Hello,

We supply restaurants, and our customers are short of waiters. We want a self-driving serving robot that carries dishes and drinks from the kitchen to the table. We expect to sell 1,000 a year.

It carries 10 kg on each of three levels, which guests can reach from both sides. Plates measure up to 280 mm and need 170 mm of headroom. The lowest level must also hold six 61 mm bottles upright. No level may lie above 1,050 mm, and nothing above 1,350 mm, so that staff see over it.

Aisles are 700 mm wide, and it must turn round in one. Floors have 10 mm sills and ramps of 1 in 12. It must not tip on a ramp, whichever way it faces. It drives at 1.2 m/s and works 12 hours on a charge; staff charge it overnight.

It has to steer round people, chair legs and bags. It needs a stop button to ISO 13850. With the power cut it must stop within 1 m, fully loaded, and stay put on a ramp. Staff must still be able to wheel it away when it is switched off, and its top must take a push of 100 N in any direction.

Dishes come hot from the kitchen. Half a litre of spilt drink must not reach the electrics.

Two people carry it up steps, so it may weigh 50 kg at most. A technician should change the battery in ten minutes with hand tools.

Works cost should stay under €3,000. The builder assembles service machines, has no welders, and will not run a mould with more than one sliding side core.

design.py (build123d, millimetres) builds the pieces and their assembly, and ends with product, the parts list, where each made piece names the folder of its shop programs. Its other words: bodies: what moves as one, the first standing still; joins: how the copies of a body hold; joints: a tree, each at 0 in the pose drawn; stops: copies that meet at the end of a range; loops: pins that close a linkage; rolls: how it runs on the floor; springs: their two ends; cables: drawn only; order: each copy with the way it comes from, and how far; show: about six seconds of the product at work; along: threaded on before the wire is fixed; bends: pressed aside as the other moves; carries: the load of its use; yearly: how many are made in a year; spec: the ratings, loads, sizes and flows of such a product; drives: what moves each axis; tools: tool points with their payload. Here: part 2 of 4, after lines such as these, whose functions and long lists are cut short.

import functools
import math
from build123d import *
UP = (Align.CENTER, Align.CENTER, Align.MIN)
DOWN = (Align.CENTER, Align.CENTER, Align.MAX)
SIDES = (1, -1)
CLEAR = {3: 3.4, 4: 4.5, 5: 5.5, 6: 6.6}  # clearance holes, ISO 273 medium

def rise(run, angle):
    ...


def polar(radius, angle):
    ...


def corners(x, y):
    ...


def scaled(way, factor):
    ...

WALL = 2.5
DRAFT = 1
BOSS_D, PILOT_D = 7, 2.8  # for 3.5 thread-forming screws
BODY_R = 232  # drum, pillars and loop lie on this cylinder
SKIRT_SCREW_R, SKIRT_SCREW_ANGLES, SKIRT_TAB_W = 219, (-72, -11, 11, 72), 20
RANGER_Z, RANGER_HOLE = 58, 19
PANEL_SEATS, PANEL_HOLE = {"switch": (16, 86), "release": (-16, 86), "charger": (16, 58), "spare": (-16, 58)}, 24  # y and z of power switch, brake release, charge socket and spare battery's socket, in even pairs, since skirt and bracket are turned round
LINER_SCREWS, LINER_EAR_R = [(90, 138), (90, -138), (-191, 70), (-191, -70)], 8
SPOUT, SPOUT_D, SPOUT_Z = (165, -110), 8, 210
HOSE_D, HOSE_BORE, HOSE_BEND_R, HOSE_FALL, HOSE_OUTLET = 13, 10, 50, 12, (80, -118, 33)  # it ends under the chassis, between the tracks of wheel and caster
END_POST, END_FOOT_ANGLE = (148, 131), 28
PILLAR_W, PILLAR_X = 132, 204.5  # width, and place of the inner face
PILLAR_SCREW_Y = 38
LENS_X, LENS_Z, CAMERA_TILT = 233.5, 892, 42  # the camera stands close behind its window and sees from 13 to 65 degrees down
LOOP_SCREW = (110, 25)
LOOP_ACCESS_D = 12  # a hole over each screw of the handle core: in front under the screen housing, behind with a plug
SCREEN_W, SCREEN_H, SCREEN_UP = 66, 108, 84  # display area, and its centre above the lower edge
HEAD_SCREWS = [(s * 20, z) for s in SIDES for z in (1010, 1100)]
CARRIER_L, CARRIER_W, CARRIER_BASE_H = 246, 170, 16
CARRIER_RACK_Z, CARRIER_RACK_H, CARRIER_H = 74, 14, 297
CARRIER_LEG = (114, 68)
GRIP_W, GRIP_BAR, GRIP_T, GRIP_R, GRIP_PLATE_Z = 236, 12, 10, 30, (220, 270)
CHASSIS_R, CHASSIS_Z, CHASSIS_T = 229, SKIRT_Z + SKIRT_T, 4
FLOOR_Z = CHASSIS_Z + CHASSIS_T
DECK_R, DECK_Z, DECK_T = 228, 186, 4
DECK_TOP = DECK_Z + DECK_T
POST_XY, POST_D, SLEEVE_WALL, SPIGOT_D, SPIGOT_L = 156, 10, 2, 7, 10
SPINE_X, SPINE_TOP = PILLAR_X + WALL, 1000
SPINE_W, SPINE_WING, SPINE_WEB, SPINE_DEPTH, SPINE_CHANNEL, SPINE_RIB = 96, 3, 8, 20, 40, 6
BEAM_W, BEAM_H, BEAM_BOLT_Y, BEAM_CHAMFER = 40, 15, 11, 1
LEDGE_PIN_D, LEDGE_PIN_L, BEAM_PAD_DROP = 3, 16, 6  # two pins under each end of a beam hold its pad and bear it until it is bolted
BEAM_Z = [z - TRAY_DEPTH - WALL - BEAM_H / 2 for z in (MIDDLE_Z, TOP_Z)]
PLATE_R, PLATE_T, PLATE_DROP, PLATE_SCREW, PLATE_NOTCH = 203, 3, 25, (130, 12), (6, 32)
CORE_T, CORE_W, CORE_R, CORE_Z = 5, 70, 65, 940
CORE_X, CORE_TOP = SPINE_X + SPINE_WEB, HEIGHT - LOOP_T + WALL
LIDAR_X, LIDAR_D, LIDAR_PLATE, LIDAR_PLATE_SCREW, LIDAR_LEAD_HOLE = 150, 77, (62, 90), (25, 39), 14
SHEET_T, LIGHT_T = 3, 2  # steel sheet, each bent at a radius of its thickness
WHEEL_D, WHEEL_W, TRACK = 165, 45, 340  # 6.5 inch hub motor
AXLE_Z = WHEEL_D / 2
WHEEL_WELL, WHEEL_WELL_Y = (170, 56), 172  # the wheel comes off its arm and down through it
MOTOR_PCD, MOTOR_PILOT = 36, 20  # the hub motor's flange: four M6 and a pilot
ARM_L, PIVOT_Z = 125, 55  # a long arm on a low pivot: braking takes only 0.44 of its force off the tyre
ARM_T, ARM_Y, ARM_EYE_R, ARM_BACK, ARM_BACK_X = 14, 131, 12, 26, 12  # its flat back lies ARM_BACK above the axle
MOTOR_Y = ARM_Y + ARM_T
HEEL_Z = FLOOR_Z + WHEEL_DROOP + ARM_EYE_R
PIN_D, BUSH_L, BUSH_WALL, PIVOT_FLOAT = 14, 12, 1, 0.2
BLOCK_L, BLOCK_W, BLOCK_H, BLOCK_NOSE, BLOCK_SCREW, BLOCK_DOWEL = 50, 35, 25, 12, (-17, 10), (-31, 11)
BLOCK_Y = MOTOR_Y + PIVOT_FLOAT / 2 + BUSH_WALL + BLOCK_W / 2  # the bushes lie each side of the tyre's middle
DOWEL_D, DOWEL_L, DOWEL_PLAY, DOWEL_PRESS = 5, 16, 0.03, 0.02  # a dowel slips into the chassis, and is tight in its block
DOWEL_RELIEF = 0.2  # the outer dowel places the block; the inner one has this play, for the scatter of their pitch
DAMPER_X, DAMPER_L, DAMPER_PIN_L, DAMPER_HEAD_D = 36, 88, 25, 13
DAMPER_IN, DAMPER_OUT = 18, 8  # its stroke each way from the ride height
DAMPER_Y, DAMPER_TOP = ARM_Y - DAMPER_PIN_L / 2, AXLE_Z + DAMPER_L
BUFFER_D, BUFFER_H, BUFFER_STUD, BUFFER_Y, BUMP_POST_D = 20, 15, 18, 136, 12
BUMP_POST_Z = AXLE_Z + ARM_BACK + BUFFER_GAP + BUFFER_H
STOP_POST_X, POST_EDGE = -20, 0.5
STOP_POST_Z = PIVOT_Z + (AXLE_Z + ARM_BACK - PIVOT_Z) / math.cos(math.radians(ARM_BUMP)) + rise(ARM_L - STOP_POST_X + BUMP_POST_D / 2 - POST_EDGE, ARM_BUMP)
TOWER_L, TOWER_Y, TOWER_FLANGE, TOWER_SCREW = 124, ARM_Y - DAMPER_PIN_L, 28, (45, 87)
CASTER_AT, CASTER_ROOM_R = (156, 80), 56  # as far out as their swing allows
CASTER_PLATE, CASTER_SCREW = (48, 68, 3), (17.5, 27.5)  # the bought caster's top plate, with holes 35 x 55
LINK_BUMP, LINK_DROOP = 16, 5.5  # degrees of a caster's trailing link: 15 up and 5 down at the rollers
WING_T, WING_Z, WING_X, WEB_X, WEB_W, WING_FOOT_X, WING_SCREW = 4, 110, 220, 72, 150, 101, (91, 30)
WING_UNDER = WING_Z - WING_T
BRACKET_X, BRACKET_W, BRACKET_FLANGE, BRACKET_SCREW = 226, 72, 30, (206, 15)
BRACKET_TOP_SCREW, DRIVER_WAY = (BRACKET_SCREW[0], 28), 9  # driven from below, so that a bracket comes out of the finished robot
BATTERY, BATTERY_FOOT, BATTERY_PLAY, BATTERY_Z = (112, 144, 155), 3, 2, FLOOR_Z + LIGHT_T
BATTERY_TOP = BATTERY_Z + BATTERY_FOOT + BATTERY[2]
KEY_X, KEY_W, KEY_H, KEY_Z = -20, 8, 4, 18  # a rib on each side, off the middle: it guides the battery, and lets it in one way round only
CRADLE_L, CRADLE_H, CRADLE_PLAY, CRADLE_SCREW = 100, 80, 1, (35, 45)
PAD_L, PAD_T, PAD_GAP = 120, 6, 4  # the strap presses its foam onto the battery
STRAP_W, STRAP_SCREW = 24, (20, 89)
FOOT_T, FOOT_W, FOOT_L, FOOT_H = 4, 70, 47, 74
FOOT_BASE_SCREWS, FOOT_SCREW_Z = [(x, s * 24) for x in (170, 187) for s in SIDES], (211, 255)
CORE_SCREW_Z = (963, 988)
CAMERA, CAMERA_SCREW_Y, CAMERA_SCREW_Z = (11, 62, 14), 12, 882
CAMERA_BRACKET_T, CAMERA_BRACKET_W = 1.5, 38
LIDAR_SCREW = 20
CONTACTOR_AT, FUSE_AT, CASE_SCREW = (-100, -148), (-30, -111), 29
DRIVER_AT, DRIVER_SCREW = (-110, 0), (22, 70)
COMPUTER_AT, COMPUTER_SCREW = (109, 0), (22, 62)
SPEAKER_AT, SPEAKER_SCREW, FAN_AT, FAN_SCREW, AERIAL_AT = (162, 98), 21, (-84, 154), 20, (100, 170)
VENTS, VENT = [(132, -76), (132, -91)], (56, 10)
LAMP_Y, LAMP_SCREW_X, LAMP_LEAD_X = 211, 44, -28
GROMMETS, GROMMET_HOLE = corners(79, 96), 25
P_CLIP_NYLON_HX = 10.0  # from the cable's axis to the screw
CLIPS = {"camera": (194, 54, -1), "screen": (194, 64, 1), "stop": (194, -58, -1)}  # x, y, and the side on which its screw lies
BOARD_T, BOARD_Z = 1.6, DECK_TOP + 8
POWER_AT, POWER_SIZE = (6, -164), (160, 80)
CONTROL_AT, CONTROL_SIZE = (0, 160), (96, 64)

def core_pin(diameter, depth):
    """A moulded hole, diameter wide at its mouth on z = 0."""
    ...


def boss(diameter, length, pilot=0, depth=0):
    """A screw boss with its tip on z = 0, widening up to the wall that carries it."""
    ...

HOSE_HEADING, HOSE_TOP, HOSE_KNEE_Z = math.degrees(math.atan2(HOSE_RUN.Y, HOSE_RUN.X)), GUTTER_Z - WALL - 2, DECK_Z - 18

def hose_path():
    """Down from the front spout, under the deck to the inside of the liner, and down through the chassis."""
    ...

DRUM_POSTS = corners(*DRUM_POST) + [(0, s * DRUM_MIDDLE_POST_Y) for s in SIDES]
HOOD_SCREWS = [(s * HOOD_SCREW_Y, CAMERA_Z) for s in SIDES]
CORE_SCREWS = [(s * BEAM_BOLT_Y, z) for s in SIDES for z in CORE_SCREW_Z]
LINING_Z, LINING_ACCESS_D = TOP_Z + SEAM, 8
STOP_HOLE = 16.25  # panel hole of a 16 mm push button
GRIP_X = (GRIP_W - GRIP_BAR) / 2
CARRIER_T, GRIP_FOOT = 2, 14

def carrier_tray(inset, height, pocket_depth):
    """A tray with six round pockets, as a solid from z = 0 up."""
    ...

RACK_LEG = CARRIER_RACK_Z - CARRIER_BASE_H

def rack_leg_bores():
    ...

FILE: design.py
def make_carrier_rack():
    with BuildPart() as part:
        add(carrier_tray(0, CARRIER_RACK_H, CARRIER_RACK_H))
        add(carrier_tray(CARRIER_T, CARRIER_RACK_H, CARRIER_RACK_H), mode=Mode.SUBTRACT)
        with Locations([(x, y, -RACK_LEG) for x, y in corners(*CARRIER_LEG)]):  # hollow legs
            add(boss(BOSS_D + 0.5, RACK_LEG + CARRIER_RACK_H - 1))
            add(core_pin(PILOT_D, 15), mode=Mode.SUBTRACT)
        add(rack_leg_bores(), mode=Mode.SUBTRACT)
        with Locations([(s * GRIP_X, 0, CARRIER_RACK_H) for s in SIDES]):
            Box(GRIP_BAR + 0.6, GRIP_T + 0.6, CARRIER_T, align=DOWN, mode=Mode.SUBTRACT)
    return part.part


def handle_outline(inset):
    top = CARRIER_H - CARRIER_BASE_H
    low, high = (z - CARRIER_BASE_H for z in GRIP_PLATE_Z)
    hang = (Align.CENTER, Align.MAX)
    with BuildSketch() as outline:
        with Locations((0, top - inset)):
            RectangleRounded(GRIP_W - 2 * inset, 2 * top, GRIP_R - inset, align=hang)
        with Locations((0, top - GRIP_BAR + inset)):
            RectangleRounded(GRIP_W - 2 * GRIP_BAR + 2 * inset, 2 * top, GRIP_R - GRIP_BAR + inset, align=hang, mode=Mode.SUBTRACT)
        with Locations((0, top - GRIP_BAR)):  # the grip is slimmer than the corners
            Rectangle(GRIP_W - 2 * GRIP_R - 20 + 2 * inset, 8 + 2 * inset, mode=Mode.SUBTRACT)
        with Locations((0, (low + high) / 2)):  # name plate
            Rectangle(GRIP_W - GRIP_BAR, high - low - 2 * inset)
        with Locations((0, GRIP_FOOT if inset else 0)):
            Rectangle(2 * GRIP_W, 2 * top, align=hang, mode=Mode.SUBTRACT)
    return outline.sketch


def handle_body(inset):
    with BuildPart() as part:
        with BuildSketch():
            add(handle_outline(inset))
        extrude(amount=GRIP_T - inset, taper=DRAFT)
    return part.part


def handle_pins():
    """Holes for the screws in both feet."""
    with BuildPart() as part:
        with Locations([Location((s * GRIP_X, 0, GRIP_T / 2), (-90, 0, 0)) for s in SIDES]):
            add(core_pin(PILOT_D, GRIP_FOOT - 2))
    return part.part


def make_carrier_handle():
    """Lies flat, hollow side down, its feet on y = 0."""
    with BuildPart() as part:
        add(handle_body(0))
        add(handle_body(WALL), mode=Mode.SUBTRACT)
        add(handle_pins(), mode=Mode.SUBTRACT)
    return part.part


# ======== Frame and suspension, all of it

def around(centre, x, y):
    return [(centre[0] + dx, centre[1] + dy) for dx, dy in corners(x, y)]


def board_screws(centre, size):
    return around(centre, size[0] / 2 - 5, size[1] / 2 - 5)


CLINCH_HOLE = {3: 4.2, 4: 5.4, 5: 6.4}
POSTS, CASTERS, TOWER_SCREWS = corners(POST_XY, POST_XY), corners(*CASTER_AT), corners(*TOWER_SCREW)
BRACKET_SCREWS, BRACKET_TOP_SCREWS = corners(*BRACKET_SCREW), corners(*BRACKET_TOP_SCREW)
BLOCK_SCREWS, BLOCK_DOWELS = ([(ARM_L + x, s * (BLOCK_Y + t * y)) for s in SIDES for t in SIDES] for x, y in (BLOCK_SCREW, BLOCK_DOWEL))
OUTER_DOWELS, INNER_DOWELS = BLOCK_DOWELS[::2], BLOCK_DOWELS[1::2]
SKIRT_SCREWS = [polar(SKIRT_SCREW_R, half + a) for half in (0, 180) for a in SKIRT_SCREW_ANGLES]
LAMP_SCREWS = corners(LAMP_SCREW_X, LAMP_Y)
CASTER_SCREWS = [at for caster in CASTERS for at in around(caster, *CASTER_SCREW)]
WING_SCREWS, CRADLE_SCREWS, LIDAR_PLATE_SCREWS = corners(*WING_SCREW), corners(*CRADLE_SCREW), around((LIDAR_X, 0), *LIDAR_PLATE_SCREW)
BUMP_POSTS, STOP_POSTS = [(0, s * BUFFER_Y) for s in SIDES], [(STOP_POST_X, s * (ARM_Y + ARM_T / 2)) for s in SIDES]
END_POSTS, STRAP_SCREWS = corners(*END_POST), corners(*STRAP_SCREW)[:2]
CLIP_SCREWS = [(x, y + side * P_CLIP_NYLON_HX) for x, y, side in CLIPS.values()]
CASE_SCREWS = [at for s in SIDES for at in ((CONTACTOR_AT[0], CONTACTOR_AT[1] + s * CASE_SCREW), (FUSE_AT[0] + s * CASE_SCREW, FUSE_AT[1]))]
DECK_FOOT_SCREWS = [(s * x, y) for s in SIDES for x, y in FOOT_BASE_SCREWS]
BOX_SCREWS = around(DRIVER_AT, *DRIVER_SCREW) + around(COMPUTER_AT, *COMPUTER_SCREW)
SPEAKER_SCREWS, FAN_SCREWS = around(SPEAKER_AT, SPEAKER_SCREW, SPEAKER_SCREW), around(FAN_AT, FAN_SCREW, FAN_SCREW)
BOARD_SCREWS = board_screws(POWER_AT, POWER_SIZE) + board_screws(CONTROL_AT, CONTROL_SIZE)

# Tapped holes by thread
CHASSIS_TAPS = {4: SKIRT_SCREWS + CRADLE_SCREWS, 3: LAMP_SCREWS}
WING_TAPS = {5: [(x, y) for x, y in CASTER_SCREWS if x > 0], 4: BRACKET_TOP_SCREWS[:2] + LIDAR_PLATE_SCREWS}
DECK_TAPS = {3: BOX_SCREWS + SPEAKER_SCREWS + FAN_SCREWS, 4: CLIP_SCREWS + CASE_SCREWS + STRAP_SCREWS + DRUM_POSTS + END_POSTS}
DECK_CLINCHES = {3: BOARD_SCREWS, 5: DECK_FOOT_SCREWS}


def fold(points, thickness, radius=0):
    """The section of a bent sheet. points run along one face, as sharp corners; the metal lies to their left."""
    points, radius = [Vector(p) for p in points], radius or thickness
    ways = [(b - a).normalized() for a, b in zip(points, points[1:])]
    left = [Vector(-w.Y, w.X) for w in ways]
    other = [p + (a + b) * (thickness / (1 + a.dot(b))) for p, a, b in zip(points, [left[0], *left], [*left, left[-1]])]
    with BuildSketch() as section:
        with BuildLine():
            Polyline(*points, *other[::-1], close=True)
        make_face()
        for k in range(1, len(points) - 1):
            inner, outer = (other[k], points[k]) if ways[k - 1].cross(ways[k]).Z > 0 else (points[k], other[k])
            fillet(section.vertices().sort_by_distance(inner)[0], radius)
            fillet(section.vertices().sort_by_distance(outer)[0], radius + thickness)
    return section.sketch


def make_chassis():
    with BuildPart() as part:
        with BuildSketch() as plate:
            Circle(CHASSIS_R)
            for x, y in CASTERS:
                with Locations(Location((x, y), math.degrees(math.atan2(y, x)))):
                    Circle(CASTER_ROOM_R, mode=Mode.SUBTRACT)
                    Rectangle(2 * CASTER_ROOM_R, CASTER_ROOM_R, align=(Align.MIN, Align.CENTER), mode=Mode.SUBTRACT)
            fillet([v for v in plate.vertices() if abs(v.Y) > 1 and min(math.dist((v.X, v.Y), c) for c in CASTERS) > CASTER_ROOM_R + 1], 2)
            with Locations([(0, s * WHEEL_WELL_Y) for s in SIDES]):
                RectangleRounded(*WHEEL_WELL, 8, mode=Mode.SUBTRACT)
            for diameter, places in [(CLEAR[5], POSTS + TOWER_SCREWS + WING_SCREWS), (CLEAR[6], BLOCK_SCREWS), (CLEAR[4], BRACKET_SCREWS),
                                     (DOWEL_D + DOWEL_PLAY, OUTER_DOWELS), (DOWEL_D + DOWEL_RELIEF, INNER_DOWELS),
                                     (8, [(LAMP_LEAD_X, s * LAMP_Y) for s in SIDES]), (DRIVER_WAY, BRACKET_TOP_SCREWS),
                                     (HOSE_D + 0.2, [scaled(HOSE_OUTLET[:2], s) for s in SIDES]), *CHASSIS_TAPS.items()]:
                with Locations(places):
                    Circle(diameter / 2, mode=Mode.SUBTRACT)
        extrude(amount=CHASSIS_T)
    return part.part


WING_FOLD = [(WING_X, WING_Z), (WEB_X, WING_Z), (WEB_X, FLOOR_Z), (WING_FOOT_X, FLOOR_Z)]
WING_EAR, WING_ROOT_X = 9, WEB_X + 16


def make_wing():
    """Carries two casters between two deck posts; the lidar looks up through the front one."""
    edge = [(WEB_X - 10, WEB_W / 2), (WING_ROOT_X, WEB_W / 2), (POST_XY - 22, POST_XY - 36), (POST_XY - WING_EAR, POST_XY + WING_EAR),
            (POST_XY + WING_EAR - 3, POST_XY + WING_EAR), (CASTER_AT[0] + 30, CASTER_AT[1] + 38), (WING_X, BRACKET_W / 2)]
    with BuildPart() as part:
        with BuildSketch(Plane.XZ):
            add(fold(WING_FOLD, WING_T))
        extrude(amount=BODY_R, both=True)
        with BuildSketch() as plan:
            Polygon(*[(x, -y) for x, y in edge], *edge[::-1], align=None)
            fillet([v for v in plan.vertices() if v.X > WEB_X], 8)
        extrude(amount=WING_Z + 1, mode=Mode.INTERSECT)
        with BuildSketch(Plane.XY.offset(WING_Z)):
            for diameter, places in [(SPIGOT_D + 0.2, POSTS[:2]), (LIDAR_D + 2, [(LIDAR_X, 0)]), *WING_TAPS.items()]:
                with Locations(places):
                    Circle(diameter / 2)
        extrude(amount=-WING_T, mode=Mode.SUBTRACT)
        with BuildSketch(Plane.XY.offset(FLOOR_Z)):  # the foot keeps clear of the casters
            Polygon((WING_ROOT_X - 6, WEB_W / 2), (WING_FOOT_X, WING_SCREW[1] + 10), (WING_FOOT_X, WEB_W), (WING_ROOT_X - 6, WEB_W), align=None)
            mirror(about=Plane.XZ)
            with Locations(WING_SCREWS[:2]):
                Circle(CLINCH_HOLE[5] / 2)
        extrude(amount=WING_T, mode=Mode.SUBTRACT)
    return part.part


def make_lidar_plate():
    """Hangs under the front wing. With skirt and bracket off it comes down and out ahead, with the lidar on it."""
    with BuildPart() as part:
        with BuildSketch():
            RectangleRounded(*LIDAR_PLATE, 6)
            for diameter, places in [(LIDAR_LEAD_HOLE, [(0, 0)]), (CLEAR[3], corners(LIDAR_SCREW, LIDAR_SCREW)), (CLEAR[4], corners(*LIDAR_PLATE_SCREW))]:
                with Locations(places):
                    Circle(diameter / 2, mode=Mode.SUBTRACT)
        extrude(amount=SHEET_T)
    return part.part


TOWER_FOLD = [(TOWER_Y - TOWER_FLANGE, FLOOR_Z), (TOWER_Y, FLOOR_Z), (TOWER_Y, DECK_Z), (TOWER_Y - TOWER_FLANGE, DECK_Z)]


def make_tower():
    """Joins chassis and deck, and carries the dampers."""
    with BuildPart() as part:
        with BuildSketch(Plane.YZ):
            add(fold(TOWER_FOLD, SHEET_T))
        extrude(amount=TOWER_L / 2, both=True)
        with BuildSketch(Plane.XZ):
            with Locations([(s * DAMPER_X, AXLE_Z + (DAMPER_IN - DAMPER_OUT) / 2) for s in SIDES]):  # the heads of the dampers' lower screws swing clear in these
                RectangleRounded(DAMPER_HEAD_D + 10, DAMPER_IN + DAMPER_OUT + DAMPER_HEAD_D + 4, 4)
            with Locations((0, AXLE_Z + 8)):  # the motor's leads and the key for its screws pass here
                RectangleRounded(38, 60, 6)
            with Locations((0, DECK_Z)):  # room for the studs and screws of the deck
                RectangleRounded(50, 40, 8)
            with Locations([(s * DAMPER_X, DAMPER_TOP) for s in SIDES]):
                Circle(6.2 / 2)
        extrude(amount=-TOWER_Y, mode=Mode.SUBTRACT)
        with Locations([(s * TOWER_SCREW[0], TOWER_SCREW[1], 0) for s in SIDES]):
            Cylinder(CLINCH_HOLE[5] / 2, DECK_Z, align=UP, mode=Mode.SUBTRACT)
    return part.part


BRACKET_FOLD = [(BRACKET_X - BRACKET_FLANGE, FLOOR_Z), (BRACKET_X, FLOOR_Z), (BRACKET_X, WING_UNDER), (BRACKET_X - BRACKET_FLANGE, WING_UNDER)]


def end_bracket(holes):
    """Props a wing's tip; holes (y, z) take 16 mm panel parts."""
    with BuildPart() as part:
        with BuildSketch(Plane.XZ):
            add(fold(BRACKET_FOLD, LIGHT_T))
        extrude(amount=BRACKET_W / 2, both=True)
        for diameter, places, z in [(CLINCH_HOLE[4], BRACKET_SCREWS, FLOOR_Z), (DRIVER_WAY, BRACKET_TOP_SCREWS, FLOOR_Z), (CLEAR[4], BRACKET_TOP_SCREWS, WING_UNDER - LIGHT_T)]:
            with Locations([(x, y, z) for x, y in places[:2]]):
                Cylinder(diameter / 2, LIGHT_T, align=UP, mode=Mode.SUBTRACT)
        with Locations([Plane.YZ.offset(BRACKET_X) * Location(at) for at in holes]):
            Cylinder(STOP_HOLE / 2, 3 * LIGHT_T, mode=Mode.SUBTRACT)
    return part.part


def make_front_bracket():
    return end_bracket([(0, RANGER_Z)])


def make_rear_bracket():
    return end_bracket(list(PANEL_SEATS.values()))


CRADLE_Y = BATTERY[1] / 2 + CRADLE_PLAY + LIGHT_T
CRADLE_FOLD = [(-CRADLE_Y, FLOOR_Z + CRADLE_H), (-CRADLE_Y, FLOOR_Z), (CRADLE_Y, FLOOR_Z), (CRADLE_Y, FLOOR_Z + CRADLE_H)]


def make_battery_cradle():
    """Its walls guide the battery sideways, and their slots take its ribs."""
    top, half, lead_in = FLOOR_Z + CRADLE_H, KEY_W / 2 + CRADLE_PLAY, 4
    with BuildPart() as part:
        with BuildSketch(Plane.YZ):
            add(fold(CRADLE_FOLD, LIGHT_T))
        extrude(amount=CRADLE_L / 2, both=True)
        with BuildSketch(Plane.XZ):
            with Locations((KEY_X, top)):
                RectangleRounded(2 * half, 2 * (top - BATTERY_Z - KEY_Z + 4), 2)
                Polygon((-half - lead_in, 0), (-half, -2 * lead_in), (half, -2 * lead_in), (half + lead_in, 0), align=None)
        extrude(amount=CRADLE_Y, both=True, mode=Mode.SUBTRACT)
        with Locations([(x, y, FLOOR_Z) for x, y in CRADLE_SCREWS]):
            Cylinder(CLEAR[4] / 2, LIGHT_T, align=UP, mode=Mode.SUBTRACT)
    return part.part


STRAP_Y, STRAP_END, STRAP_TOP = BATTERY[1] / 2 + 2 * BATTERY_PLAY, STRAP_SCREW[1] + 7, BATTERY_TOP + PAD_GAP
STRAP_FOLD = [(-STRAP_END, DECK_TOP), (-STRAP_Y, DECK_TOP), (-STRAP_Y, STRAP_TOP), (STRAP_Y, STRAP_TOP), (STRAP_Y, DECK_TOP), (STRAP_END, DECK_TOP)]


def make_battery_strap():
    with BuildPart() as part:
        with BuildSketch(Plane.YZ):
            add(fold(STRAP_FOLD, LIGHT_T))
        extrude(amount=STRAP_W / 2, both=True)
        with Locations([(0, y, DECK_TOP) for _, y in STRAP_SCREWS]):
            Cylinder(CLEAR[4] / 2, LIGHT_T, align=UP, mode=Mode.SUBTRACT)
    return part.part


def make_battery_pad():
    with BuildPart() as part:
        with BuildSketch():
            RectangleRounded(STRAP_W, PAD_L, 6)
        extrude(amount=PAD_T)
    return part.part


def make_deck():
    with BuildPart() as part:
        with BuildSketch():
            Circle(DECK_R)
            RectangleRounded(BATTERY[0] + 2 * BATTERY_PLAY, BATTERY[1] + 2 * BATTERY_PLAY, 8, mode=Mode.SUBTRACT)  # the battery comes from above
            with Locations((KEY_X, 0)):
                RectangleRounded(KEY_W + 2 * BATTERY_PLAY, BATTERY[1] + 2 * (KEY_H + BATTERY_PLAY), 2, mode=Mode.SUBTRACT)
            with Locations([Location(scaled(SPOUT, s), HOSE_HEADING + 90 * (1 - s)) for s in SIDES]):  # the drain hoses bend away through these
                SlotCenterPoint((3, 0), (0, 0), HOSE_D + 2, mode=Mode.SUBTRACT)
            for diameter, places in [(CLEAR[5], POSTS + TOWER_SCREWS + BUMP_POSTS + STOP_POSTS), (4, LINER_SCREWS), (GROMMET_HOLE, GROMMETS),
                                     *[(CLINCH_HOLE[size], places) for size, places in DECK_CLINCHES.items()], *DECK_TAPS.items()]:
                with Locations(places):
                    Circle(diameter / 2, mode=Mode.SUBTRACT)
            for dy, length in ((-16.5, 28), (-5.5, 44), (5.5, 44), (16.5, 28)):  # grilles that keep fingers from speaker and fan
                with Locations([(x, y + dy) for x, y in (SPEAKER_AT, FAN_AT)]):
                    SlotOverall(length, 7, mode=Mode.SUBTRACT)
            with Locations(VENTS):  # the fan draws its air in here, past computer and driver
                SlotOverall(*VENT, mode=Mode.SUBTRACT)
        extrude(amount=DECK_T)
    return part.part


FOOT_FOLD = [(SPINE_X - FOOT_L, DECK_TOP), (SPINE_X, DECK_TOP), (SPINE_X, DECK_TOP + FOOT_H)]


def make_spine_foot():
    with BuildPart() as part:
        with BuildSketch(Plane.XZ):
            add(fold(FOOT_FOLD, FOOT_T))
        extrude(amount=FOOT_W / 2, both=True)
        with Locations([(x, y, DECK_TOP) for x, y in FOOT_BASE_SCREWS]):
            Cylinder(CLEAR[5] / 2, FOOT_T, align=UP, mode=Mode.SUBTRACT)
        with Locations([Plane.YZ.offset(SPINE_X) * Location((s * BEAM_BOLT_Y, z)) for s in SIDES for z in FOOT_SCREW_Z]):
            Cylinder(CLEAR[5] / 2, FOOT_T, align=DOWN, mode=Mode.SUBTRACT)
    return part.part


SPINE_L, LEDGE_PIN_DROP = SPINE_TOP - DECK_TOP, (BEAM_H + LEDGE_PIN_D) / 2
SPINE_HALF = [(SPINE_W / 2, 0), (SPINE_W / 2, SPINE_WING), (SPINE_CHANNEL / 2 + SPINE_RIB, SPINE_WING), (SPINE_CHANNEL / 2 + SPINE_RIB, SPINE_DEPTH - 1),
              (SPINE_CHANNEL / 2 + SPINE_RIB - 1, SPINE_DEPTH), (SPINE_CHANNEL / 2, SPINE_DEPTH), (SPINE_CHANNEL / 2, SPINE_WEB)]
SPINE_SECTION = SPINE_HALF + [(-y, z) for y, z in SPINE_HALF[::-1]]
SPINE_TAPS = {5: [(z - DECK_TOP, s * BEAM_BOLT_Y) for z in FOOT_SCREW_Z + CORE_SCREW_Z for s in SIDES], 3: [(CAMERA_SCREW_Z - DECK_TOP, s * CAMERA_SCREW_Y) for s in SIDES]}
SPINE_HOLES = {CLEAR[5]: [(z - DECK_TOP, s * BEAM_BOLT_Y) for z in BEAM_Z for s in SIDES], 4: [(z - DECK_TOP, s * PILLAR_SCREW_Y) for z in BEAM_Z for s in SIDES],
               LEDGE_PIN_D: [(z - LEDGE_PIN_DROP - DECK_TOP, s * BEAM_BOLT_Y) for z in BEAM_Z for s in SIDES]}
SPINE_EDGE_HOLES = [(z - DECK_TOP, y) for y, z in HOOD_SCREWS]
SPINE_NOTCH, SPINE_NECK = CAMERA[2] + 10, 16  # above the camera's seat the ribs are lower, and pass the top shelf's collar


def make_spine():
    """Lies on its web, x up the pillar."""
    with BuildPart() as part:
        with BuildSketch(Plane.YZ):
            Polygon(*SPINE_SECTION, align=None)
        extrude(amount=SPINE_L)
        with Locations((LENS_Z - DECK_TOP, 0, SPINE_WEB)):
            Box(SPINE_NOTCH, SPINE_W, SPINE_DEPTH, align=UP, mode=Mode.SUBTRACT)
        with Locations((LENS_Z - DECK_TOP, 0, SPINE_NECK)):
            Box(SPINE_L, SPINE_W, SPINE_DEPTH, align=(Align.MIN, Align.CENTER, Align.MIN), mode=Mode.SUBTRACT)
        for diameter, places in [*SPINE_TAPS.items(), *SPINE_HOLES.items(), (CLEAR[3], SPINE_EDGE_HOLES)]:
            with Locations(places):
                Cylinder(diameter / 2, SPINE_WEB, align=UP, mode=Mode.SUBTRACT)
    return part.part


TAP_DEPTH, TAP_DRILL_DEPTH, M5_CORE, M6_CORE = 16, 20, 4.2, 5


def blind_thread(diameter, core, depth, drilled):
    """A tapped hole that goes up from z = 0 and ends in the drill's point."""
    with BuildPart() as part:
        with BuildSketch(Plane.XZ):
            Polygon((0, 0), (diameter / 2, 0), (diameter / 2, depth), (core / 2, depth), (core / 2, drilled), (0, drilled + 0.3 * core), align=None)
        revolve(axis=Axis.Z)
    return part.part


def make_beam():
    with BuildPart() as part:
        Box(2 * PILLAR_X, BEAM_W, BEAM_H)
        chamfer(part.edges().filter_by(Axis.Z), BEAM_CHAMFER)
        with Locations([Location((s * PILLAR_X, t * BEAM_BOLT_Y, 0), (0, -s * 90, 0)) for s in SIDES for t in SIDES]):
            add(blind_thread(5, M5_CORE, TAP_DEPTH, TAP_DRILL_DEPTH), mode=Mode.SUBTRACT)
        with Locations(corners(*PLATE_SCREW)):
            Cylinder(5 / 2, BEAM_H, mode=Mode.SUBTRACT)
    return part.part


def make_beam_pad():
    """Fills the panel's window, so that the beam's bolts draw metal on metal."""
    with BuildPart() as part:
        with BuildSketch():
            with Locations((-BEAM_PAD_DROP / 2, 0)):
                RectangleRounded(BEAM_H + BEAM_PAD_DROP, BEAM_W, 1)
            for x, diameter in ((0, CLEAR[5]), (-LEDGE_PIN_DROP, LEDGE_PIN_D + 0.3)):
                with Locations([(x, s * BEAM_BOLT_Y) for s in SIDES]):
                    Circle(diameter / 2, mode=Mode.SUBTRACT)
        extrude(amount=WALL)
    return part.part


LENS = Location((LENS_X, 0, LENS_Z), (0, CAMERA_TILT, 0))
CAMERA_SEAT_X, CAMERA_TOP = CORE_X + CAMERA_BRACKET_T, (LENS * Location((-CAMERA[0], 0, CAMERA[2] / 2))).position
CAMERA_FOLD = [(CAMERA_SEAT_X, CAMERA_SCREW_Z - 4), (CAMERA_SEAT_X, CAMERA_TOP.Z - rise(CAMERA_TOP.X - CAMERA_SEAT_X, 90 - CAMERA_TILT)), (CAMERA_TOP.X, CAMERA_TOP.Z)]
CAMERA_SCREWS = [LENS * Location((-CAMERA[0] - CAMERA_BRACKET_T, s * CAMERA_SCREW_Y, 0), (0, -90, 0)) for s in SIDES]


def make_camera_bracket():
    """Stands in the front spine's channel and tilts the camera down."""
    with BuildPart() as part:
        with BuildSketch(Plane.XZ):
            add(fold(CAMERA_FOLD, CAMERA_BRACKET_T))
        extrude(amount=CAMERA_BRACKET_W / 2, both=True)
        with Locations(CAMERA_SCREWS + [Plane.YZ.offset(CAMERA_SEAT_X) * Location((s * CAMERA_SCREW_Y, CAMERA_SCREW_Z)) for s in SIDES]):
            Cylinder(CLEAR[3] / 2, CAMERA_BRACKET_T, align=DOWN, mode=Mode.SUBTRACT)
    return part.part


CORE_FOLD = [(-CORE_X, CORE_Z), (-CORE_X, CORE_TOP), (CORE_X, CORE_TOP), (CORE_X, CORE_Z)]


def make_handle_core():
    with BuildPart() as part:
        with BuildSketch(Plane.XZ):
            add(fold(CORE_FOLD, CORE_T, CORE_R))
        extrude(amount=CORE_W / 2, both=True)
        with BuildSketch(Plane.YZ):
            with Locations([(s * (SPINE_CHANNEL / 2 - 0.5 + CORE_W / 2), SPINE_TOP + 2) for s in SIDES]):  # the legs go between the spines' ribs
                RectangleRounded(CORE_W, 2 * CORE_W, 2.5, align=(Align.CENTER, Align.MAX))
            with Locations(CORE_SCREWS):
                Circle(CLEAR[5] / 2)
            with Locations(HEAD_SCREWS):
                Circle(2)
        extrude(amount=BODY_R, both=True, mode=Mode.SUBTRACT)
        with Locations([(x, y, CORE_TOP) for x, y in corners(*LOOP_SCREW)]):
            Cylinder(2, CORE_T, align=UP, mode=Mode.SUBTRACT)
    return part.part


POST_L, SLEEVE_L, BUMP_POST_L, STOP_POST_L = DECK_Z - WING_Z + SPIGOT_L, WING_UNDER - FLOOR_Z, DECK_Z - BUMP_POST_Z, DECK_Z - STOP_POST_Z
M5_END, BOLT_END, BUFFER_END = (5, M5_CORE, TAP_DEPTH, TAP_DRILL_DEPTH), (5, M5_CORE, 20, 24), (6, M6_CORE, BUFFER_STUD + 2, BUFFER_STUD + 6)
PRESS, SLEEVE_SEAT_L = 0.04, SPIGOT_L - WING_T + 2


def post(diameter, length, lower, upper, spigot=None):
    """A round bar with a thread in its top. Its lower end may have a thread, and a spigot (diameter, length)."""
    with BuildPart() as part:
        if spigot:
            Cylinder(spigot[0] / 2, spigot[1], align=UP)
        with Locations((0, 0, length)):
            Cylinder(diameter / 2, length - (spigot[1] if spigot else 0), align=DOWN)
        rims = part.edges().filter_by(GeomType.CIRCLE).sort_by(Axis.Z)
        chamfer([rims[0], rims[-1]], POST_EDGE)
        if lower:
            add(blind_thread(*lower), mode=Mode.SUBTRACT)
        with Locations(Location((0, 0, length), (180, 0, 0))):
            add(blind_thread(*upper), mode=Mode.SUBTRACT)
    return part.part


def make_post():
    """Its spigot passes the wing and is pressed into the sleeve, so that both stay on the wing."""
    return post(POST_D, POST_L, BOLT_END, M5_END, (SPIGOT_D + PRESS, SPIGOT_L))


def make_post_sleeve():
    """Stands under the wing; one bolt draws chassis, sleeve, wing and post together."""
    with BuildPart() as part:
        add(sleeve(POST_D, POST_D - 2 * SLEEVE_WALL, SLEEVE_L))
        with Locations((0, 0, SLEEVE_L)):
            Cylinder(SPIGOT_D / 2, SLEEVE_SEAT_L, align=DOWN, mode=Mode.SUBTRACT)
    return part.part


def make_bump_post():
    return post(BUMP_POST_D, BUMP_POST_L, BUFFER_END, M5_END)


def make_stop_post():
    """Hangs under the deck; the arm's back meets its end when the buffer is spent."""
    return post(BUMP_POST_D, STOP_POST_L, None, M5_END)


MOTOR_SCREWS = [polar(MOTOR_PCD / 2, a) for a in (45, 135, 225, 315)]
ARM_EYE = (ARM_L, PIVOT_Z - AXLE_Z)


def arm_outline():
    """Round the rear damper's eye, the heel, the pivot's eye and the flat back."""
    back = ARM_BACK - ARM_EYE_R
    with BuildSketch() as outline:
        Polygon((-DAMPER_X, 0), (0, HEEL_Z - AXLE_Z), ARM_EYE, (ARM_BACK_X, back), (-DAMPER_X, back), align=None)
        offset(amount=ARM_EYE_R)
    return outline.sketch

def make_wheel_arm():
    """Both faces are alike, so that one piece serves left and right."""
    with BuildPart() as part:
        with BuildSketch():
            add(arm_outline())
            Circle(MOTOR_PILOT / 2, mode=Mode.SUBTRACT)
            with Locations(ARM_EYE):
                Circle(PIN_D / 2, mode=Mode.SUBTRACT)
        extrude(amount=ARM_T)
        chamfer(part.edges().filter_by(Axis.Z, reverse=True), 0.4)
        with Locations([(x, y, ARM_T) for x, y in MOTOR_SCREWS]):
            Hole(CLEAR[6] / 2)
        with Locations([(s * DAMPER_X, 0, ARM_T) for s in SIDES]):
            Hole(6 / 2)
    return part.part


BLOCK_BORE, BLOCK_CHAMFER, BLOCK_TAP = PIN_D + 2 * BUSH_WALL, 0.5, (15, 19)


def make_pivot_block():
    """Its foot lies on z = 0, under the middle of the bore. Two dowels set the wheel's heading."""
    with BuildPart() as part:
        with Locations((BLOCK_NOSE - BLOCK_L / 2, 0)):
            Box(BLOCK_L, BLOCK_W, BLOCK_H, align=UP)
        with Locations(Location((0, 0, PIVOT_Z - FLOOR_Z), (90, 0, 0))):
            Cylinder(BLOCK_BORE / 2, BLOCK_W, mode=Mode.SUBTRACT)
        chamfer(part.edges().filter_by(GeomType.CIRCLE), BLOCK_CHAMFER)
        with Locations(corners(*BLOCK_SCREW)[:2]):
            add(blind_thread(6, M6_CORE, *BLOCK_TAP), mode=Mode.SUBTRACT)
        with Locations(corners(*BLOCK_DOWEL)[:2]):
            Cylinder((DOWEL_D - DOWEL_PRESS) / 2, BLOCK_H, align=UP, mode=Mode.SUBTRACT)
    return part.part


GROOVE_W = 1.1
PIN_FIT_D, PIN_SEAT_D, PIN_HEAD_D, PIN_HEAD_T = PIN_D - 0.04, PIN_D + PRESS, 18, 2
PIN_GROOVE_Z, PIN_GROOVE_D = ARM_T + 2 * BUSH_WALL + BLOCK_W + PIVOT_FLOAT, 13.4  # groove for DIN 471 - 14
PIN_L = round(PIN_GROOVE_Z + 4)


def make_pivot_pin():
    """Pressed into the arm up to its head; the rest runs in the block's bushes."""
    with BuildPart() as part:
        Cylinder(PIN_HEAD_D / 2, PIN_HEAD_T, align=DOWN)
        Cylinder(PIN_SEAT_D / 2, ARM_T, align=UP)
        Cylinder(PIN_FIT_D / 2, PIN_L, align=UP)
        chamfer(part.edges().group_by(Axis.Z)[-1], 0.8)
        with BuildSketch(Plane.XY.offset(PIN_GROOVE_Z)):
            Circle(PIN_D)
            Circle(PIN_GROOVE_D / 2, mode=Mode.SUBTRACT)
        extrude(amount=GROOVE_W, mode=Mode.SUBTRACT)
    return part.part


def sleeve(outside, inside, length):
    with BuildPart() as part:
        with BuildSketch():
            Circle(outside / 2)
            Circle(inside / 2, mode=Mode.SUBTRACT)
        extrude(amount=length)
    return part.part


def bare_board(size):
    with BuildPart() as part:
        with BuildSketch():
            Rectangle(*size)
            with Locations(board_screws((0, 0), size)):
                Circle(3.2 / 2, mode=Mode.SUBTRACT)
        extrude(amount=BOARD_T)
    return part.part


def make_power_board():
    return bare_board(POWER_SIZE)


def make_controller_board():
    return bare_board(CONTROL_SIZE)


# ======== Bought units

def turned(*points):
    """A body of revolution about z, from (radius, z) points."""
    with BuildPart() as part:
        with BuildSketch(Plane.XZ):
            Polygon(*points, align=None)
        revolve(axis=Axis.Z)
    return part.part


def hexagon(flats, low, high, bore=0):
    with BuildPart() as part:
        with BuildSketch(Plane.XY.offset(low)):
            RegularPolygon(flats / 2, 6, major_radius=False)
            if bore:
                Circle(bore / 2, mode=Mode.SUBTRACT)
        extrude(amount=high - low)
    return part.part


# Hub motor: z = 0 is its flange, +z points outward
HUB_GAP, HUB_RIM_R, HUB_SHAFT_R, HUB_BEARING_Z, HUB_STACK = TRACK / 2 - WHEEL_W / 2 - MOTOR_Y, 70, 8.5, (14, 35), (11, 39)


def make_hub_stator():
    shaft = HUB_SHAFT_R - 0.02
    with BuildPart() as part:
        add(turned((6, -5), (MOTOR_PILOT / 2 - 0.02, -5), (MOTOR_PILOT / 2 - 0.02, 0), (24, 0), (24, 13), (10, 13), (10, 13.95), (shaft, 13.95), (shaft, 27),
                   (46, 27), (46, 31), (shaft, 31), (shaft, 44.5), (0, 44.5), (0, -3), (6, -3)))
        with Locations(MOTOR_SCREWS):
            Cylinder(3, 12, align=UP, mode=Mode.SUBTRACT)
    return part.part


def make_hub_winding():
    with BuildPart() as part:
        with BuildSketch(Plane.XY.offset(HUB_STACK[0])):
            Circle(62.5)
            Circle(46, mode=Mode.SUBTRACT)
            with PolarLocations(58, 27):
                Rectangle(12, 2.5, mode=Mode.SUBTRACT)
        extrude(amount=HUB_STACK[1] - HUB_STACK[0])
    return part.part


def make_hub_encoder():
    return turned((24, 25), (36, 25), (36, 27), (24, 27))


BRAKE_R, BRAKE_Z = (23, 45), (31, 40, 43.8)


def make_brake_magnet():
    """Holds the brake's coil and springs."""
    (bore, rim), (back, face, _) = BRAKE_R, BRAKE_Z
    return turned((bore, back), (rim, back), (rim, face), (bore, face))


def make_brake_plate():
    """Drawn released. Without current the springs press its lining on the inside of the rotor."""
    (bore, rim), (_, back, face) = BRAKE_R, BRAKE_Z
    return turned((bore, back), (rim, back), (rim, face), (bore + 6, face), (bore + 6, face - 1), (bore, face - 1))


def make_hub_rotor():
    face = HUB_GAP + WHEEL_W
    return turned((17.5, 14), (27, 14), (40, HUB_GAP), (HUB_RIM_R, HUB_GAP), (HUB_RIM_R, face), (0, face), (0, 45), (17.5, 45), (17.5, 35), (22, 35), (22, 44),
                  (66, 44), (66, 6), (41, 6), (28, 17.5), (22, 17.5), (22, 24), (17.5, 24))


def make_hub_magnets():
    with BuildPart() as part:
        with BuildSketch(Plane.XY.offset(HUB_STACK[0])):
            Circle(66)
            Circle(63, mode=Mode.SUBTRACT)
            with PolarLocations(63, 30):
                Rectangle(4, 1, mode=Mode.SUBTRACT)
        extrude(amount=HUB_STACK[1] - HUB_STACK[0])
    return part.part


def make_hub_bearing():
    return sleeve(35, 2 * HUB_SHAFT_R, 10)  # size 6003


def make_tyre():
    with BuildPart() as part:
        with Locations((0, 0, HUB_GAP)):
            add(sleeve(WHEEL_D, 2 * HUB_RIM_R, WHEEL_W))
        fillet(part.edges().filter_by(GeomType.CIRCLE).group_by(SortBy.RADIUS)[-1], 9)
        with Locations([(0, 0, HUB_GAP + WHEEL_W / 2 + s * 7) for s in SIDES]):
            Torus(WHEEL_D / 2, 1.5, mode=Mode.SUBTRACT)
    return part.part


# Coil-over damper: its upper eye at the origin
DAMPER_SEAT = 13


def damper_eye():
    with BuildPart() as part:
        Cylinder(6.5, DAMPER_PIN_L - 1, rotation=(90, 0, 0))
        add(turned((0, 0), (5, 0), (5, 3 - DAMPER_SEAT), (11, 3 - DAMPER_SEAT), (11, -DAMPER_SEAT), (0, -DAMPER_SEAT)))
        Cylinder(4.04, DAMPER_PIN_L, rotation=(90, 0, 0), mode=Mode.SUBTRACT)
    return part.part


def make_damper_body():
    with BuildPart() as part:
        add(damper_eye())
        add(turned((2.55, -DAMPER_SEAT), (7, -DAMPER_SEAT), (7, -52), (2.55, -52)))
    return part.part


def make_damper_rod():
    seat, tip = DAMPER_SEAT - DAMPER_L, -DAMPER_SEAT - DAMPER_IN
    with BuildPart() as part:
        with Locations(Location((0, 0, -DAMPER_L), (0, 180, 0))):
            add(damper_eye())
        add(turned((0, seat), (2.5, seat), (2.5, tip), (0, tip)))
    return part.part


def make_damper_spring():
    return sleeve(20, 15.6, DAMPER_L - 2 * DAMPER_SEAT)


# Conical rubber buffer with one stud: it hangs from z = 0
def make_buffer_plate():
    return turned((0, -2), (BUFFER_D / 2 - 0.3, -2), (BUFFER_D / 2 - 0.3, 0), (3, 0), (3, BUFFER_STUD - 0.7), (2.3, BUFFER_STUD), (0, BUFFER_STUD))


def make_buffer_rubber():
    with BuildPart() as part:
        with Locations((0, 0, -2)):
            Cone(0.3 * BUFFER_D, BUFFER_D / 2, BUFFER_H - 2, align=DOWN)
        fillet(part.edges().group_by(Axis.Z)[0], BUFFER_D / 4)
    return part.part


# Sprung twin-roller caster 63: z = 0 is the floor, and the rollers trail toward +x
ROLLER_D, ROLLER_W, CASTER_W, CASTER_TRAIL, CASTER_AXLE_D = 63, 12, 42, 18, 8
RACE_D, RACE_Z, KING_PIN_D, CHEEK_T = 40, 97, 10, 2.5
LINK_PIVOT, LINK_W, LINK_EYE_R, LINK_PIN_D = (-34, 42), 11.6, 7, 6  # the pivot lies ahead of the axle and above it, so a sill's blow lifts the link
LINK_STOP_R, LINK_STOP_ANGLE = 24, 65  # a pin of the hood runs in a slot of the link
CASTER_SPRING_D, CASTER_SPRING_Z, CASTER_SPIGOT_H, CASTER_BUFFER_D, CASTER_BUFFER_GAP = 16, (42, 88), 3, 10, 3
ROLLER_AXLE = Location((CASTER_TRAIL, 0, ROLLER_D / 2), (-90, 0, 0))


def link_stop(turn):
    x, z = polar(LINK_STOP_R, LINK_STOP_ANGLE + turn)
    return LINK_PIVOT[0] + x, LINK_PIVOT[1] + z


def make_caster_plate():
    with BuildPart() as part:
        with BuildSketch(Plane.XY.offset(WING_UNDER)):
            RectangleRounded(*CASTER_PLATE[:2], 6)
            with Locations(corners(*CASTER_SCREW)):
                Circle(CLEAR[5] / 2, mode=Mode.SUBTRACT)
        extrude(amount=-CASTER_PLATE[2])
        with Locations((0, 0, WING_UNDER)):  # the swivel's upper race and king pin
            Cylinder(RACE_D / 2, WING_UNDER - RACE_Z, align=DOWN)
            Cylinder(KING_PIN_D / 2, WING_UNDER - CASTER_SPRING_Z[1] - 2, align=DOWN)
    return part.part


def make_caster_hood():
    """Its cheeks lie between the rollers, and carry the link on one pin and its stop on another."""
    roof, top, gap = CASTER_SPRING_Z[1], RACE_Z - 0.1, LINK_W + 0.2
    with BuildPart() as part:
        with BuildSketch(Plane.XZ):
            Polygon(LINK_PIVOT, (LINK_PIVOT[0] + 8, LINK_PIVOT[1] + 4), (-LINK_EYE_R, roof - 4), (LINK_EYE_R - RACE_D / 2 - 2, roof - 4), (LINK_PIVOT[0], LINK_PIVOT[1] + 16), align=None)
            offset(amount=LINK_EYE_R)
        extrude(amount=gap / 2 + CHEEK_T, both=True)
        with Locations((0, 0, roof)):
            Box(4 * RACE_D, gap, roof, align=DOWN, mode=Mode.SUBTRACT)
            Cylinder(RACE_D / 2, top - roof, align=UP)
        with BuildSketch(Plane.XY.offset(roof)):  # the spring's seat
            SlotCenterPoint((CASTER_TRAIL / 2, 0), (CASTER_TRAIL, 0), CASTER_SPRING_D + 2)
        extrude(amount=4)
        with BuildSketch(Plane.XZ):
            with Locations(LINK_PIVOT, link_stop(0)):
                Circle(LINK_PIN_D / 2)
        extrude(amount=gap / 2, both=True)
        with Locations((0, 0, top)):
            Cylinder(KING_PIN_D / 2 + 0.05, top - roof - 1.8, align=DOWN, mode=Mode.SUBTRACT)
    return part.part


def make_caster_link():
    seat = CASTER_SPRING_Z[0] - LINK_EYE_R
    with BuildPart() as part:
        with BuildSketch(Plane.XZ):
            Polygon(LINK_PIVOT, (CASTER_TRAIL, ROLLER_D / 2 - 1), (CASTER_TRAIL + 3, seat), (-4, seat), link_stop(-LINK_BUMP), link_stop(LINK_DROOP), align=None)
            offset(amount=LINK_EYE_R)
            with Locations(LINK_PIVOT):
                Circle(LINK_PIN_D / 2 + 0.03, mode=Mode.SUBTRACT)
            with BuildLine() as slot:
                CenterArc(LINK_PIVOT, LINK_STOP_R, LINK_STOP_ANGLE - LINK_BUMP, LINK_BUMP + LINK_DROOP)
            SlotArc(slot.wire(), LINK_PIN_D + 0.06, mode=Mode.SUBTRACT)
        extrude(amount=LINK_W / 2, both=True)
        with Locations(ROLLER_AXLE):
            Cylinder(CASTER_AXLE_D / 2, CASTER_W - 8)
            Cylinder(CASTER_AXLE_D / 2 + 2, CASTER_W - 2 * ROLLER_W - 0.4)
        with Locations((CASTER_TRAIL, 0, CASTER_SPRING_Z[0])):  # the spring's seat and spigot
            Cylinder(CASTER_SPRING_D / 2 + 0.5, 3, align=DOWN)
            Cylinder(CASTER_BUFFER_D / 2, CASTER_SPIGOT_H, align=UP)
    return part.part


def make_caster_spring():
    return sleeve(CASTER_SPRING_D, CASTER_SPRING_D - 4, CASTER_SPRING_Z[1] - CASTER_SPRING_Z[0])


def make_caster_buffer():
    """Hangs from z = 0, inside the spring."""
    with BuildPart() as part:
        Cylinder(CASTER_BUFFER_D / 2, CASTER_SPRING_Z[1] - CASTER_SPRING_Z[0] - CASTER_SPIGOT_H - CASTER_BUFFER_GAP, align=DOWN)
        fillet(part.edges().group_by(Axis.Z)[0], 2)
    return part.part


def make_caster_roller():
    """About z, as far out along its axle as it sits."""
    with BuildPart() as part:
        with Locations((0, 0, CASTER_W / 2)):
            Cylinder(ROLLER_D / 2, ROLLER_W, align=DOWN)
            fillet(part.edges().filter_by(GeomType.CIRCLE), 3)
            Cylinder(ROLLER_D * 0.36, 3, mode=Mode.SUBTRACT)
            Cylinder(ROLLER_D * 0.12, 3, align=DOWN)
        Cylinder(CASTER_AXLE_D / 2 + 0.05, CASTER_W - 7.8, mode=Mode.SUBTRACT)
    return part.part


BATTERY_GRIP, BATTERY_BAR, BATTERY_SOCKET, BATTERY_SOCKET_X = (90, 24), (12, 7), (24, 26, 14), -36


def make_battery():
    """Stands on z = 0. Its top carries the handle, and a block with a keyed socket on each side: power to the right, data to the left."""
    top = BATTERY_TOP - BATTERY_Z
    with BuildPart() as part:
        with Locations((0, 0, top)):
            Box(*BATTERY, align=DOWN)
        fillet(part.edges().filter_by(Axis.Z), 6)
        chamfer(part.edges().group_by(Axis.Z)[0], 3)
        with Locations(corners(BATTERY[0] / 2 - 16, BATTERY[1] / 2 - 12)):
            Cylinder(7, BATTERY_FOOT, align=UP)
        with Locations((KEY_X, 0, top)):
            Box(KEY_W, BATTERY[1] + 2 * KEY_H, top - KEY_Z, align=DOWN)
        with BuildSketch(Plane.YZ):
            with Locations((0, top)):
                RectangleRounded(BATTERY_GRIP[0] + 2 * BATTERY_BAR[1], 2 * (BATTERY_GRIP[1] + BATTERY_BAR[1]), 15)
                RectangleRounded(BATTERY_GRIP[0], 2 * BATTERY_GRIP[1], 8, mode=Mode.SUBTRACT)
        extrude(amount=BATTERY_BAR[0] / 2, both=True)
        with Locations((BATTERY_SOCKET_X, 0, top)):
            Box(*BATTERY_SOCKET, align=UP)
    return part.part


LIDAR_H, CAMERA_TAP = 46, 8


def make_lidar():
    with BuildPart() as part:
        add(turned((0, 0), (LIDAR_D / 2, 0), (LIDAR_D / 2, 26), (LIDAR_D / 2 - 4, 28), (LIDAR_D / 2 - 6, LIDAR_H - 2), (LIDAR_D / 2 - 8, LIDAR_H), (0, LIDAR_H)))
        with Locations(corners(LIDAR_SCREW, LIDAR_SCREW)):
            Cylinder(1.5, 7, align=UP, mode=Mode.SUBTRACT)
    return part.part


def make_depth_camera():
    """Its face lies on x = 0, and it looks along x."""
    deep = CAMERA[0]
    with BuildPart() as part:
        Box(*CAMERA, align=(Align.MAX, Align.CENTER, Align.CENTER))
        with Locations([Plane.YZ * Location((y, 0)) for y in (-25, 0, 25)]):
            Cylinder(3.5, 1)
            Cylinder(3, 1, align=UP, mode=Mode.SUBTRACT)
        with Locations([Plane.YZ.offset(-deep) * Location((s * CAMERA_SCREW_Y, 0)) for s in SIDES]):
            Cylinder(1.5, CAMERA_TAP, align=UP, mode=Mode.SUBTRACT)
    return part.part


def make_touchscreen():
    """Its glass lies on z = 0."""
    with BuildPart() as part:
        Box(SCREEN_W + 12, SCREEN_H + 14, 5, align=DOWN)
        with Locations((0, -12, -5)):  # its board and socket
            Box(50, 70, 3, align=DOWN)
            Box(14, 10, 7, align=DOWN)
    return part.part


def finned_box(base, body, screw, fin_pitch):
    """A flanged case with cooling fins on top."""
    with BuildPart() as part:
        with BuildSketch():
            RectangleRounded(*base, 3)
            with Locations(corners(*screw)):
                Circle(CLEAR[3] / 2, mode=Mode.SUBTRACT)
        extrude(amount=3)
        Box(*body, align=UP)
        with Locations((0, 0, body[2])):
            with GridLocations(0, fin_pitch, 1, int(body[1] // fin_pitch) - 1):
                Box(body[0], fin_pitch / 2, 6, align=DOWN, mode=Mode.SUBTRACT)
    return part.part


DRIVER_BODY, COMPUTER_BODY, PORT_Z, PORT_PROUD = (90, 128, 31), (90, 110, 34), 14, 3
DRIVER_PORTS = {"left motor": (34, 1), "left encoder": (17, 1), "can": (-8, 1), "right motor": (34, -1), "right encoder": (17, -1), "supply": (-8, -1)}  # x, and the end on which it lies
COMPUTER_PORTS = {"controller": (-36, 1), "aerial": (-20, 1), "speaker": (-4, 1), "screen": (12, 1), "camera": (28, 1), "supply": (-36, -1), "lidar": (-20, -1)}


def make_motor_driver():
    with BuildPart() as part:
        add(finned_box((97, 150), DRIVER_BODY, DRIVER_SCREW, 8))
        with Locations([(x, s * DRIVER_BODY[1] / 2, PORT_Z) for x, s in DRIVER_PORTS.values()]):
            Box(14, 2 * PORT_PROUD, 11)
    return part.part


def make_computer():
    with BuildPart() as part:
        add(finned_box((96, 134), COMPUTER_BODY, COMPUTER_SCREW, 6))
        with Locations([(x, s * COMPUTER_BODY[1] / 2, PORT_Z) for x, s in COMPUTER_PORTS.values()]):
            Box(13, 2 * PORT_PROUD, 8)
    return part.part


def footed_case(length, width, height):
    with BuildPart() as part:
        with BuildSketch():
            RectangleRounded(2 * CASE_SCREW + 12, 14, 4)
            with Locations([(s * CASE_SCREW, 0) for s in SIDES]):
                Circle(CLEAR[4] / 2, mode=Mode.SUBTRACT)
        extrude(amount=3)
        with BuildSketch():
            RectangleRounded(length, width, 3)
        extrude(amount=height)
        with Locations([(s * TERMINAL_X, 0, height) for s in SIDES]):  # studs for ring lugs
            Cylinder(TERMINAL_R, TERMINAL_H, align=UP)
    return part.part


CONTACTOR_H, FUSE_H, TERMINAL_X, TERMINAL_R, TERMINAL_H = 28, 20, 11, 4, 6


def make_contactor():
    return footed_case(42, 36, CONTACTOR_H)


def make_fuse_holder():
    return footed_case(44, 22, FUSE_H)


def make_speaker():
    """Its flange stands on z = 0, and it sounds downward."""
    with BuildPart() as part:
        with BuildSketch():
            RectangleRounded(52, 52, 5)
            with Locations(corners(SPEAKER_SCREW, SPEAKER_SCREW)):
                Circle(CLEAR[3] / 2, mode=Mode.SUBTRACT)
        extrude(amount=2)
        add(turned((0, 0), (23.5, 0), (17, 18), (20, 18), (20, 32), (0, 32)))
        Cone(21, 7, 12, align=UP, mode=Mode.SUBTRACT)
    return part.part


FAN_S, FAN_T = 50, 15


def make_fan_frame():
    with BuildPart() as part:
        with BuildSketch():
            RectangleRounded(FAN_S, FAN_S, 4)
            Circle(FAN_S / 2 - 1.4, mode=Mode.SUBTRACT)
            with Locations(corners(FAN_SCREW, FAN_SCREW)):
                Circle(CLEAR[3] / 2, mode=Mode.SUBTRACT)
        extrude(amount=FAN_T)
        with BuildSketch():
            Circle(FAN_S / 4)
            with PolarLocations(FAN_S / 3 + 1, 3, 90):
                Rectangle(FAN_S / 4 + 1, 3.5)
        extrude(amount=2.2)
        Cylinder(1.5, FAN_T - 4, align=UP)
    return part.part


def make_fan_rotor():
    with BuildPart() as part:
        with Locations((0, 0, FAN_T / 2 + 1)):
            with PolarLocations(FAN_S / 3, 7):
                Box(FAN_S / 4 - 2, 13, 1, rotation=(45, 0, 0))
            Cylinder(FAN_S / 4, FAN_T - 4)
        Cylinder(1.55, FAN_T - 3.9, align=UP, mode=Mode.SUBTRACT)
    return part.part


def make_aerial():
    with BuildPart() as part:
        Cylinder(22, 14, align=UP)
        fillet(part.edges().group_by(Axis.Z)[-1], 5)
    return part.part


def make_floor_lamp():
    """Hangs from z = 0."""
    with BuildPart() as part:
        with BuildSketch():
            RectangleRounded(2 * LAMP_SCREW_X + 12, 12, 3)
            with Locations([(s * LAMP_SCREW_X, 0) for s in SIDES]):
                Circle(CLEAR[3] / 2, mode=Mode.SUBTRACT)
        extrude(amount=-3)
    return part.part


# Panel parts with a 16 mm thread: z = 0 is the panel's front
PANEL_DEPTH = {"switch": 32, "release": 32, "charger": 18, "spare": 18, "ranger": 36}


def panel_part(depth, rim, proud):
    return turned((0, proud), (rim / 2 - 1, proud), (rim / 2, proud - 1), (rim / 2, 0), (8, 0), (8, 4 - depth), (5, 4 - depth), (5, -depth), (0, -depth))


def push_switch(depth):
    with BuildPart() as part:
        add(panel_part(depth, 18, 7))
        with Locations((0, 0, 7)):
            Cylinder(6, 2, align=UP)
    return part.part


def make_power_switch():
    return push_switch(PANEL_DEPTH["switch"])


def make_brake_release():
    return push_switch(PANEL_DEPTH["release"])


def make_charge_socket():
    with BuildPart() as part:
        add(panel_part(PANEL_DEPTH["charger"], 19, 9))
        with Locations((0, 0, 1)):  # its contacts are sleeves deep in the insert, so nothing live can be touched
            with PolarLocations(3.8, 3):
                Cylinder(1.1, 8, align=UP, mode=Mode.SUBTRACT)
    return part.part


def make_spare_socket():
    """Takes the spare battery that opens the brakes."""
    with BuildPart() as part:
        add(panel_part(PANEL_DEPTH["spare"], 19, 9))
        with Locations((0, 0, 1)):
            with PolarLocations(3.8, 2):
                Cylinder(1.1, 8, align=UP, mode=Mode.SUBTRACT)
    return part.part


def make_ranger():
    return panel_part(PANEL_DEPTH["ranger"], 18, 9.5)


def make_panel_nut():
    return hexagon(19, 0, 2.5, 16)


STOP_RISE, STOP_TRAVEL, STOP_DEEP = 27, 4, 34


def make_stop_body():
    with BuildPart() as part:
        add(turned((6.7, 5), (9, 5), (10, 4), (10, 0), (8, 0), (8, -9.5), (0, -9.5), (0, 0), (6.7, 0)))
        with Locations((0, 0, -9.5)):  # contacts and their tabs
            Cylinder(7.8, STOP_DEEP - 15.5, align=DOWN)
            with GridLocations(7, 7, 2, 2):
                Box(2.8, 0.5, STOP_DEEP - 9.5, align=DOWN)
    return part.part


def make_stop_head():
    with BuildPart() as part:
        with Locations((0, 0, STOP_RISE)):
            Cylinder(15, 12, align=DOWN)
            fillet(part.edges().group_by(Axis.Z)[-1], 4)
            Cylinder(6.6, STOP_RISE - STOP_TRAVEL, align=DOWN)
    return part.part


def make_grommet():
    """z = 0 is the deck's underside."""
    seat, bore = GROMMET_HOLE / 2, GROMMET_HOLE / 2 - 2
    return turned((bore, -2), (seat + 1.5, -2), (seat + 1.5, 0), (seat, 0), (seat, DECK_T), (seat + 1.5, DECK_T), (seat + 1.5, DECK_T + 2), (bore, DECK_T + 2))


def make_drain_hose():
    with BuildPart() as part:
        with BuildSketch(Plane((*SPOUT, HOSE_TOP))):
            Circle(HOSE_D / 2)
            Circle(HOSE_BORE / 2, mode=Mode.SUBTRACT)
        sweep(path=hose_path())
    return part.part


def make_hose_clip():
    """A spring band with two ears."""
    inside, band, wide = HOSE_D - 0.4, 0.7, 6
    with BuildPart() as part:
        with BuildSketch():
            Circle(inside / 2 + band)
            with PolarLocations(inside / 2 + 2.5, 2, 150, 120):
                Rectangle(5, band)
            Circle(inside / 2, mode=Mode.SUBTRACT)
        extrude(amount=wide)
    return part.part


def hole_plug(hole, head):
    """Its head lies on z = 0; four fingers snap behind the wall."""
    shank, barb, rim, deep = hole / 2 - 0.05, hole / 2 + 0.3, head / 2, 6
    with BuildPart() as part:
        add(turned((0, 1), (rim - 0.5, 1), (rim, 0.5), (rim, 0), (shank, 0), (shank, -WALL), (barb, -WALL - 0.4), (shank - 0.5, -deep), (shank - 1, -deep), (shank - 1, 0), (0, 0)))
        with Locations((0, 0, -0.8)):
            with PolarLocations(shank, 4):
                Box(4, 1.2, deep, align=DOWN, mode=Mode.SUBTRACT)
    return part.part


def make_hole_plug():
    return hole_plug(LINING_ACCESS_D, 11)


def make_loop_plug():
    return hole_plug(LOOP_ACCESS_D, 15.5)
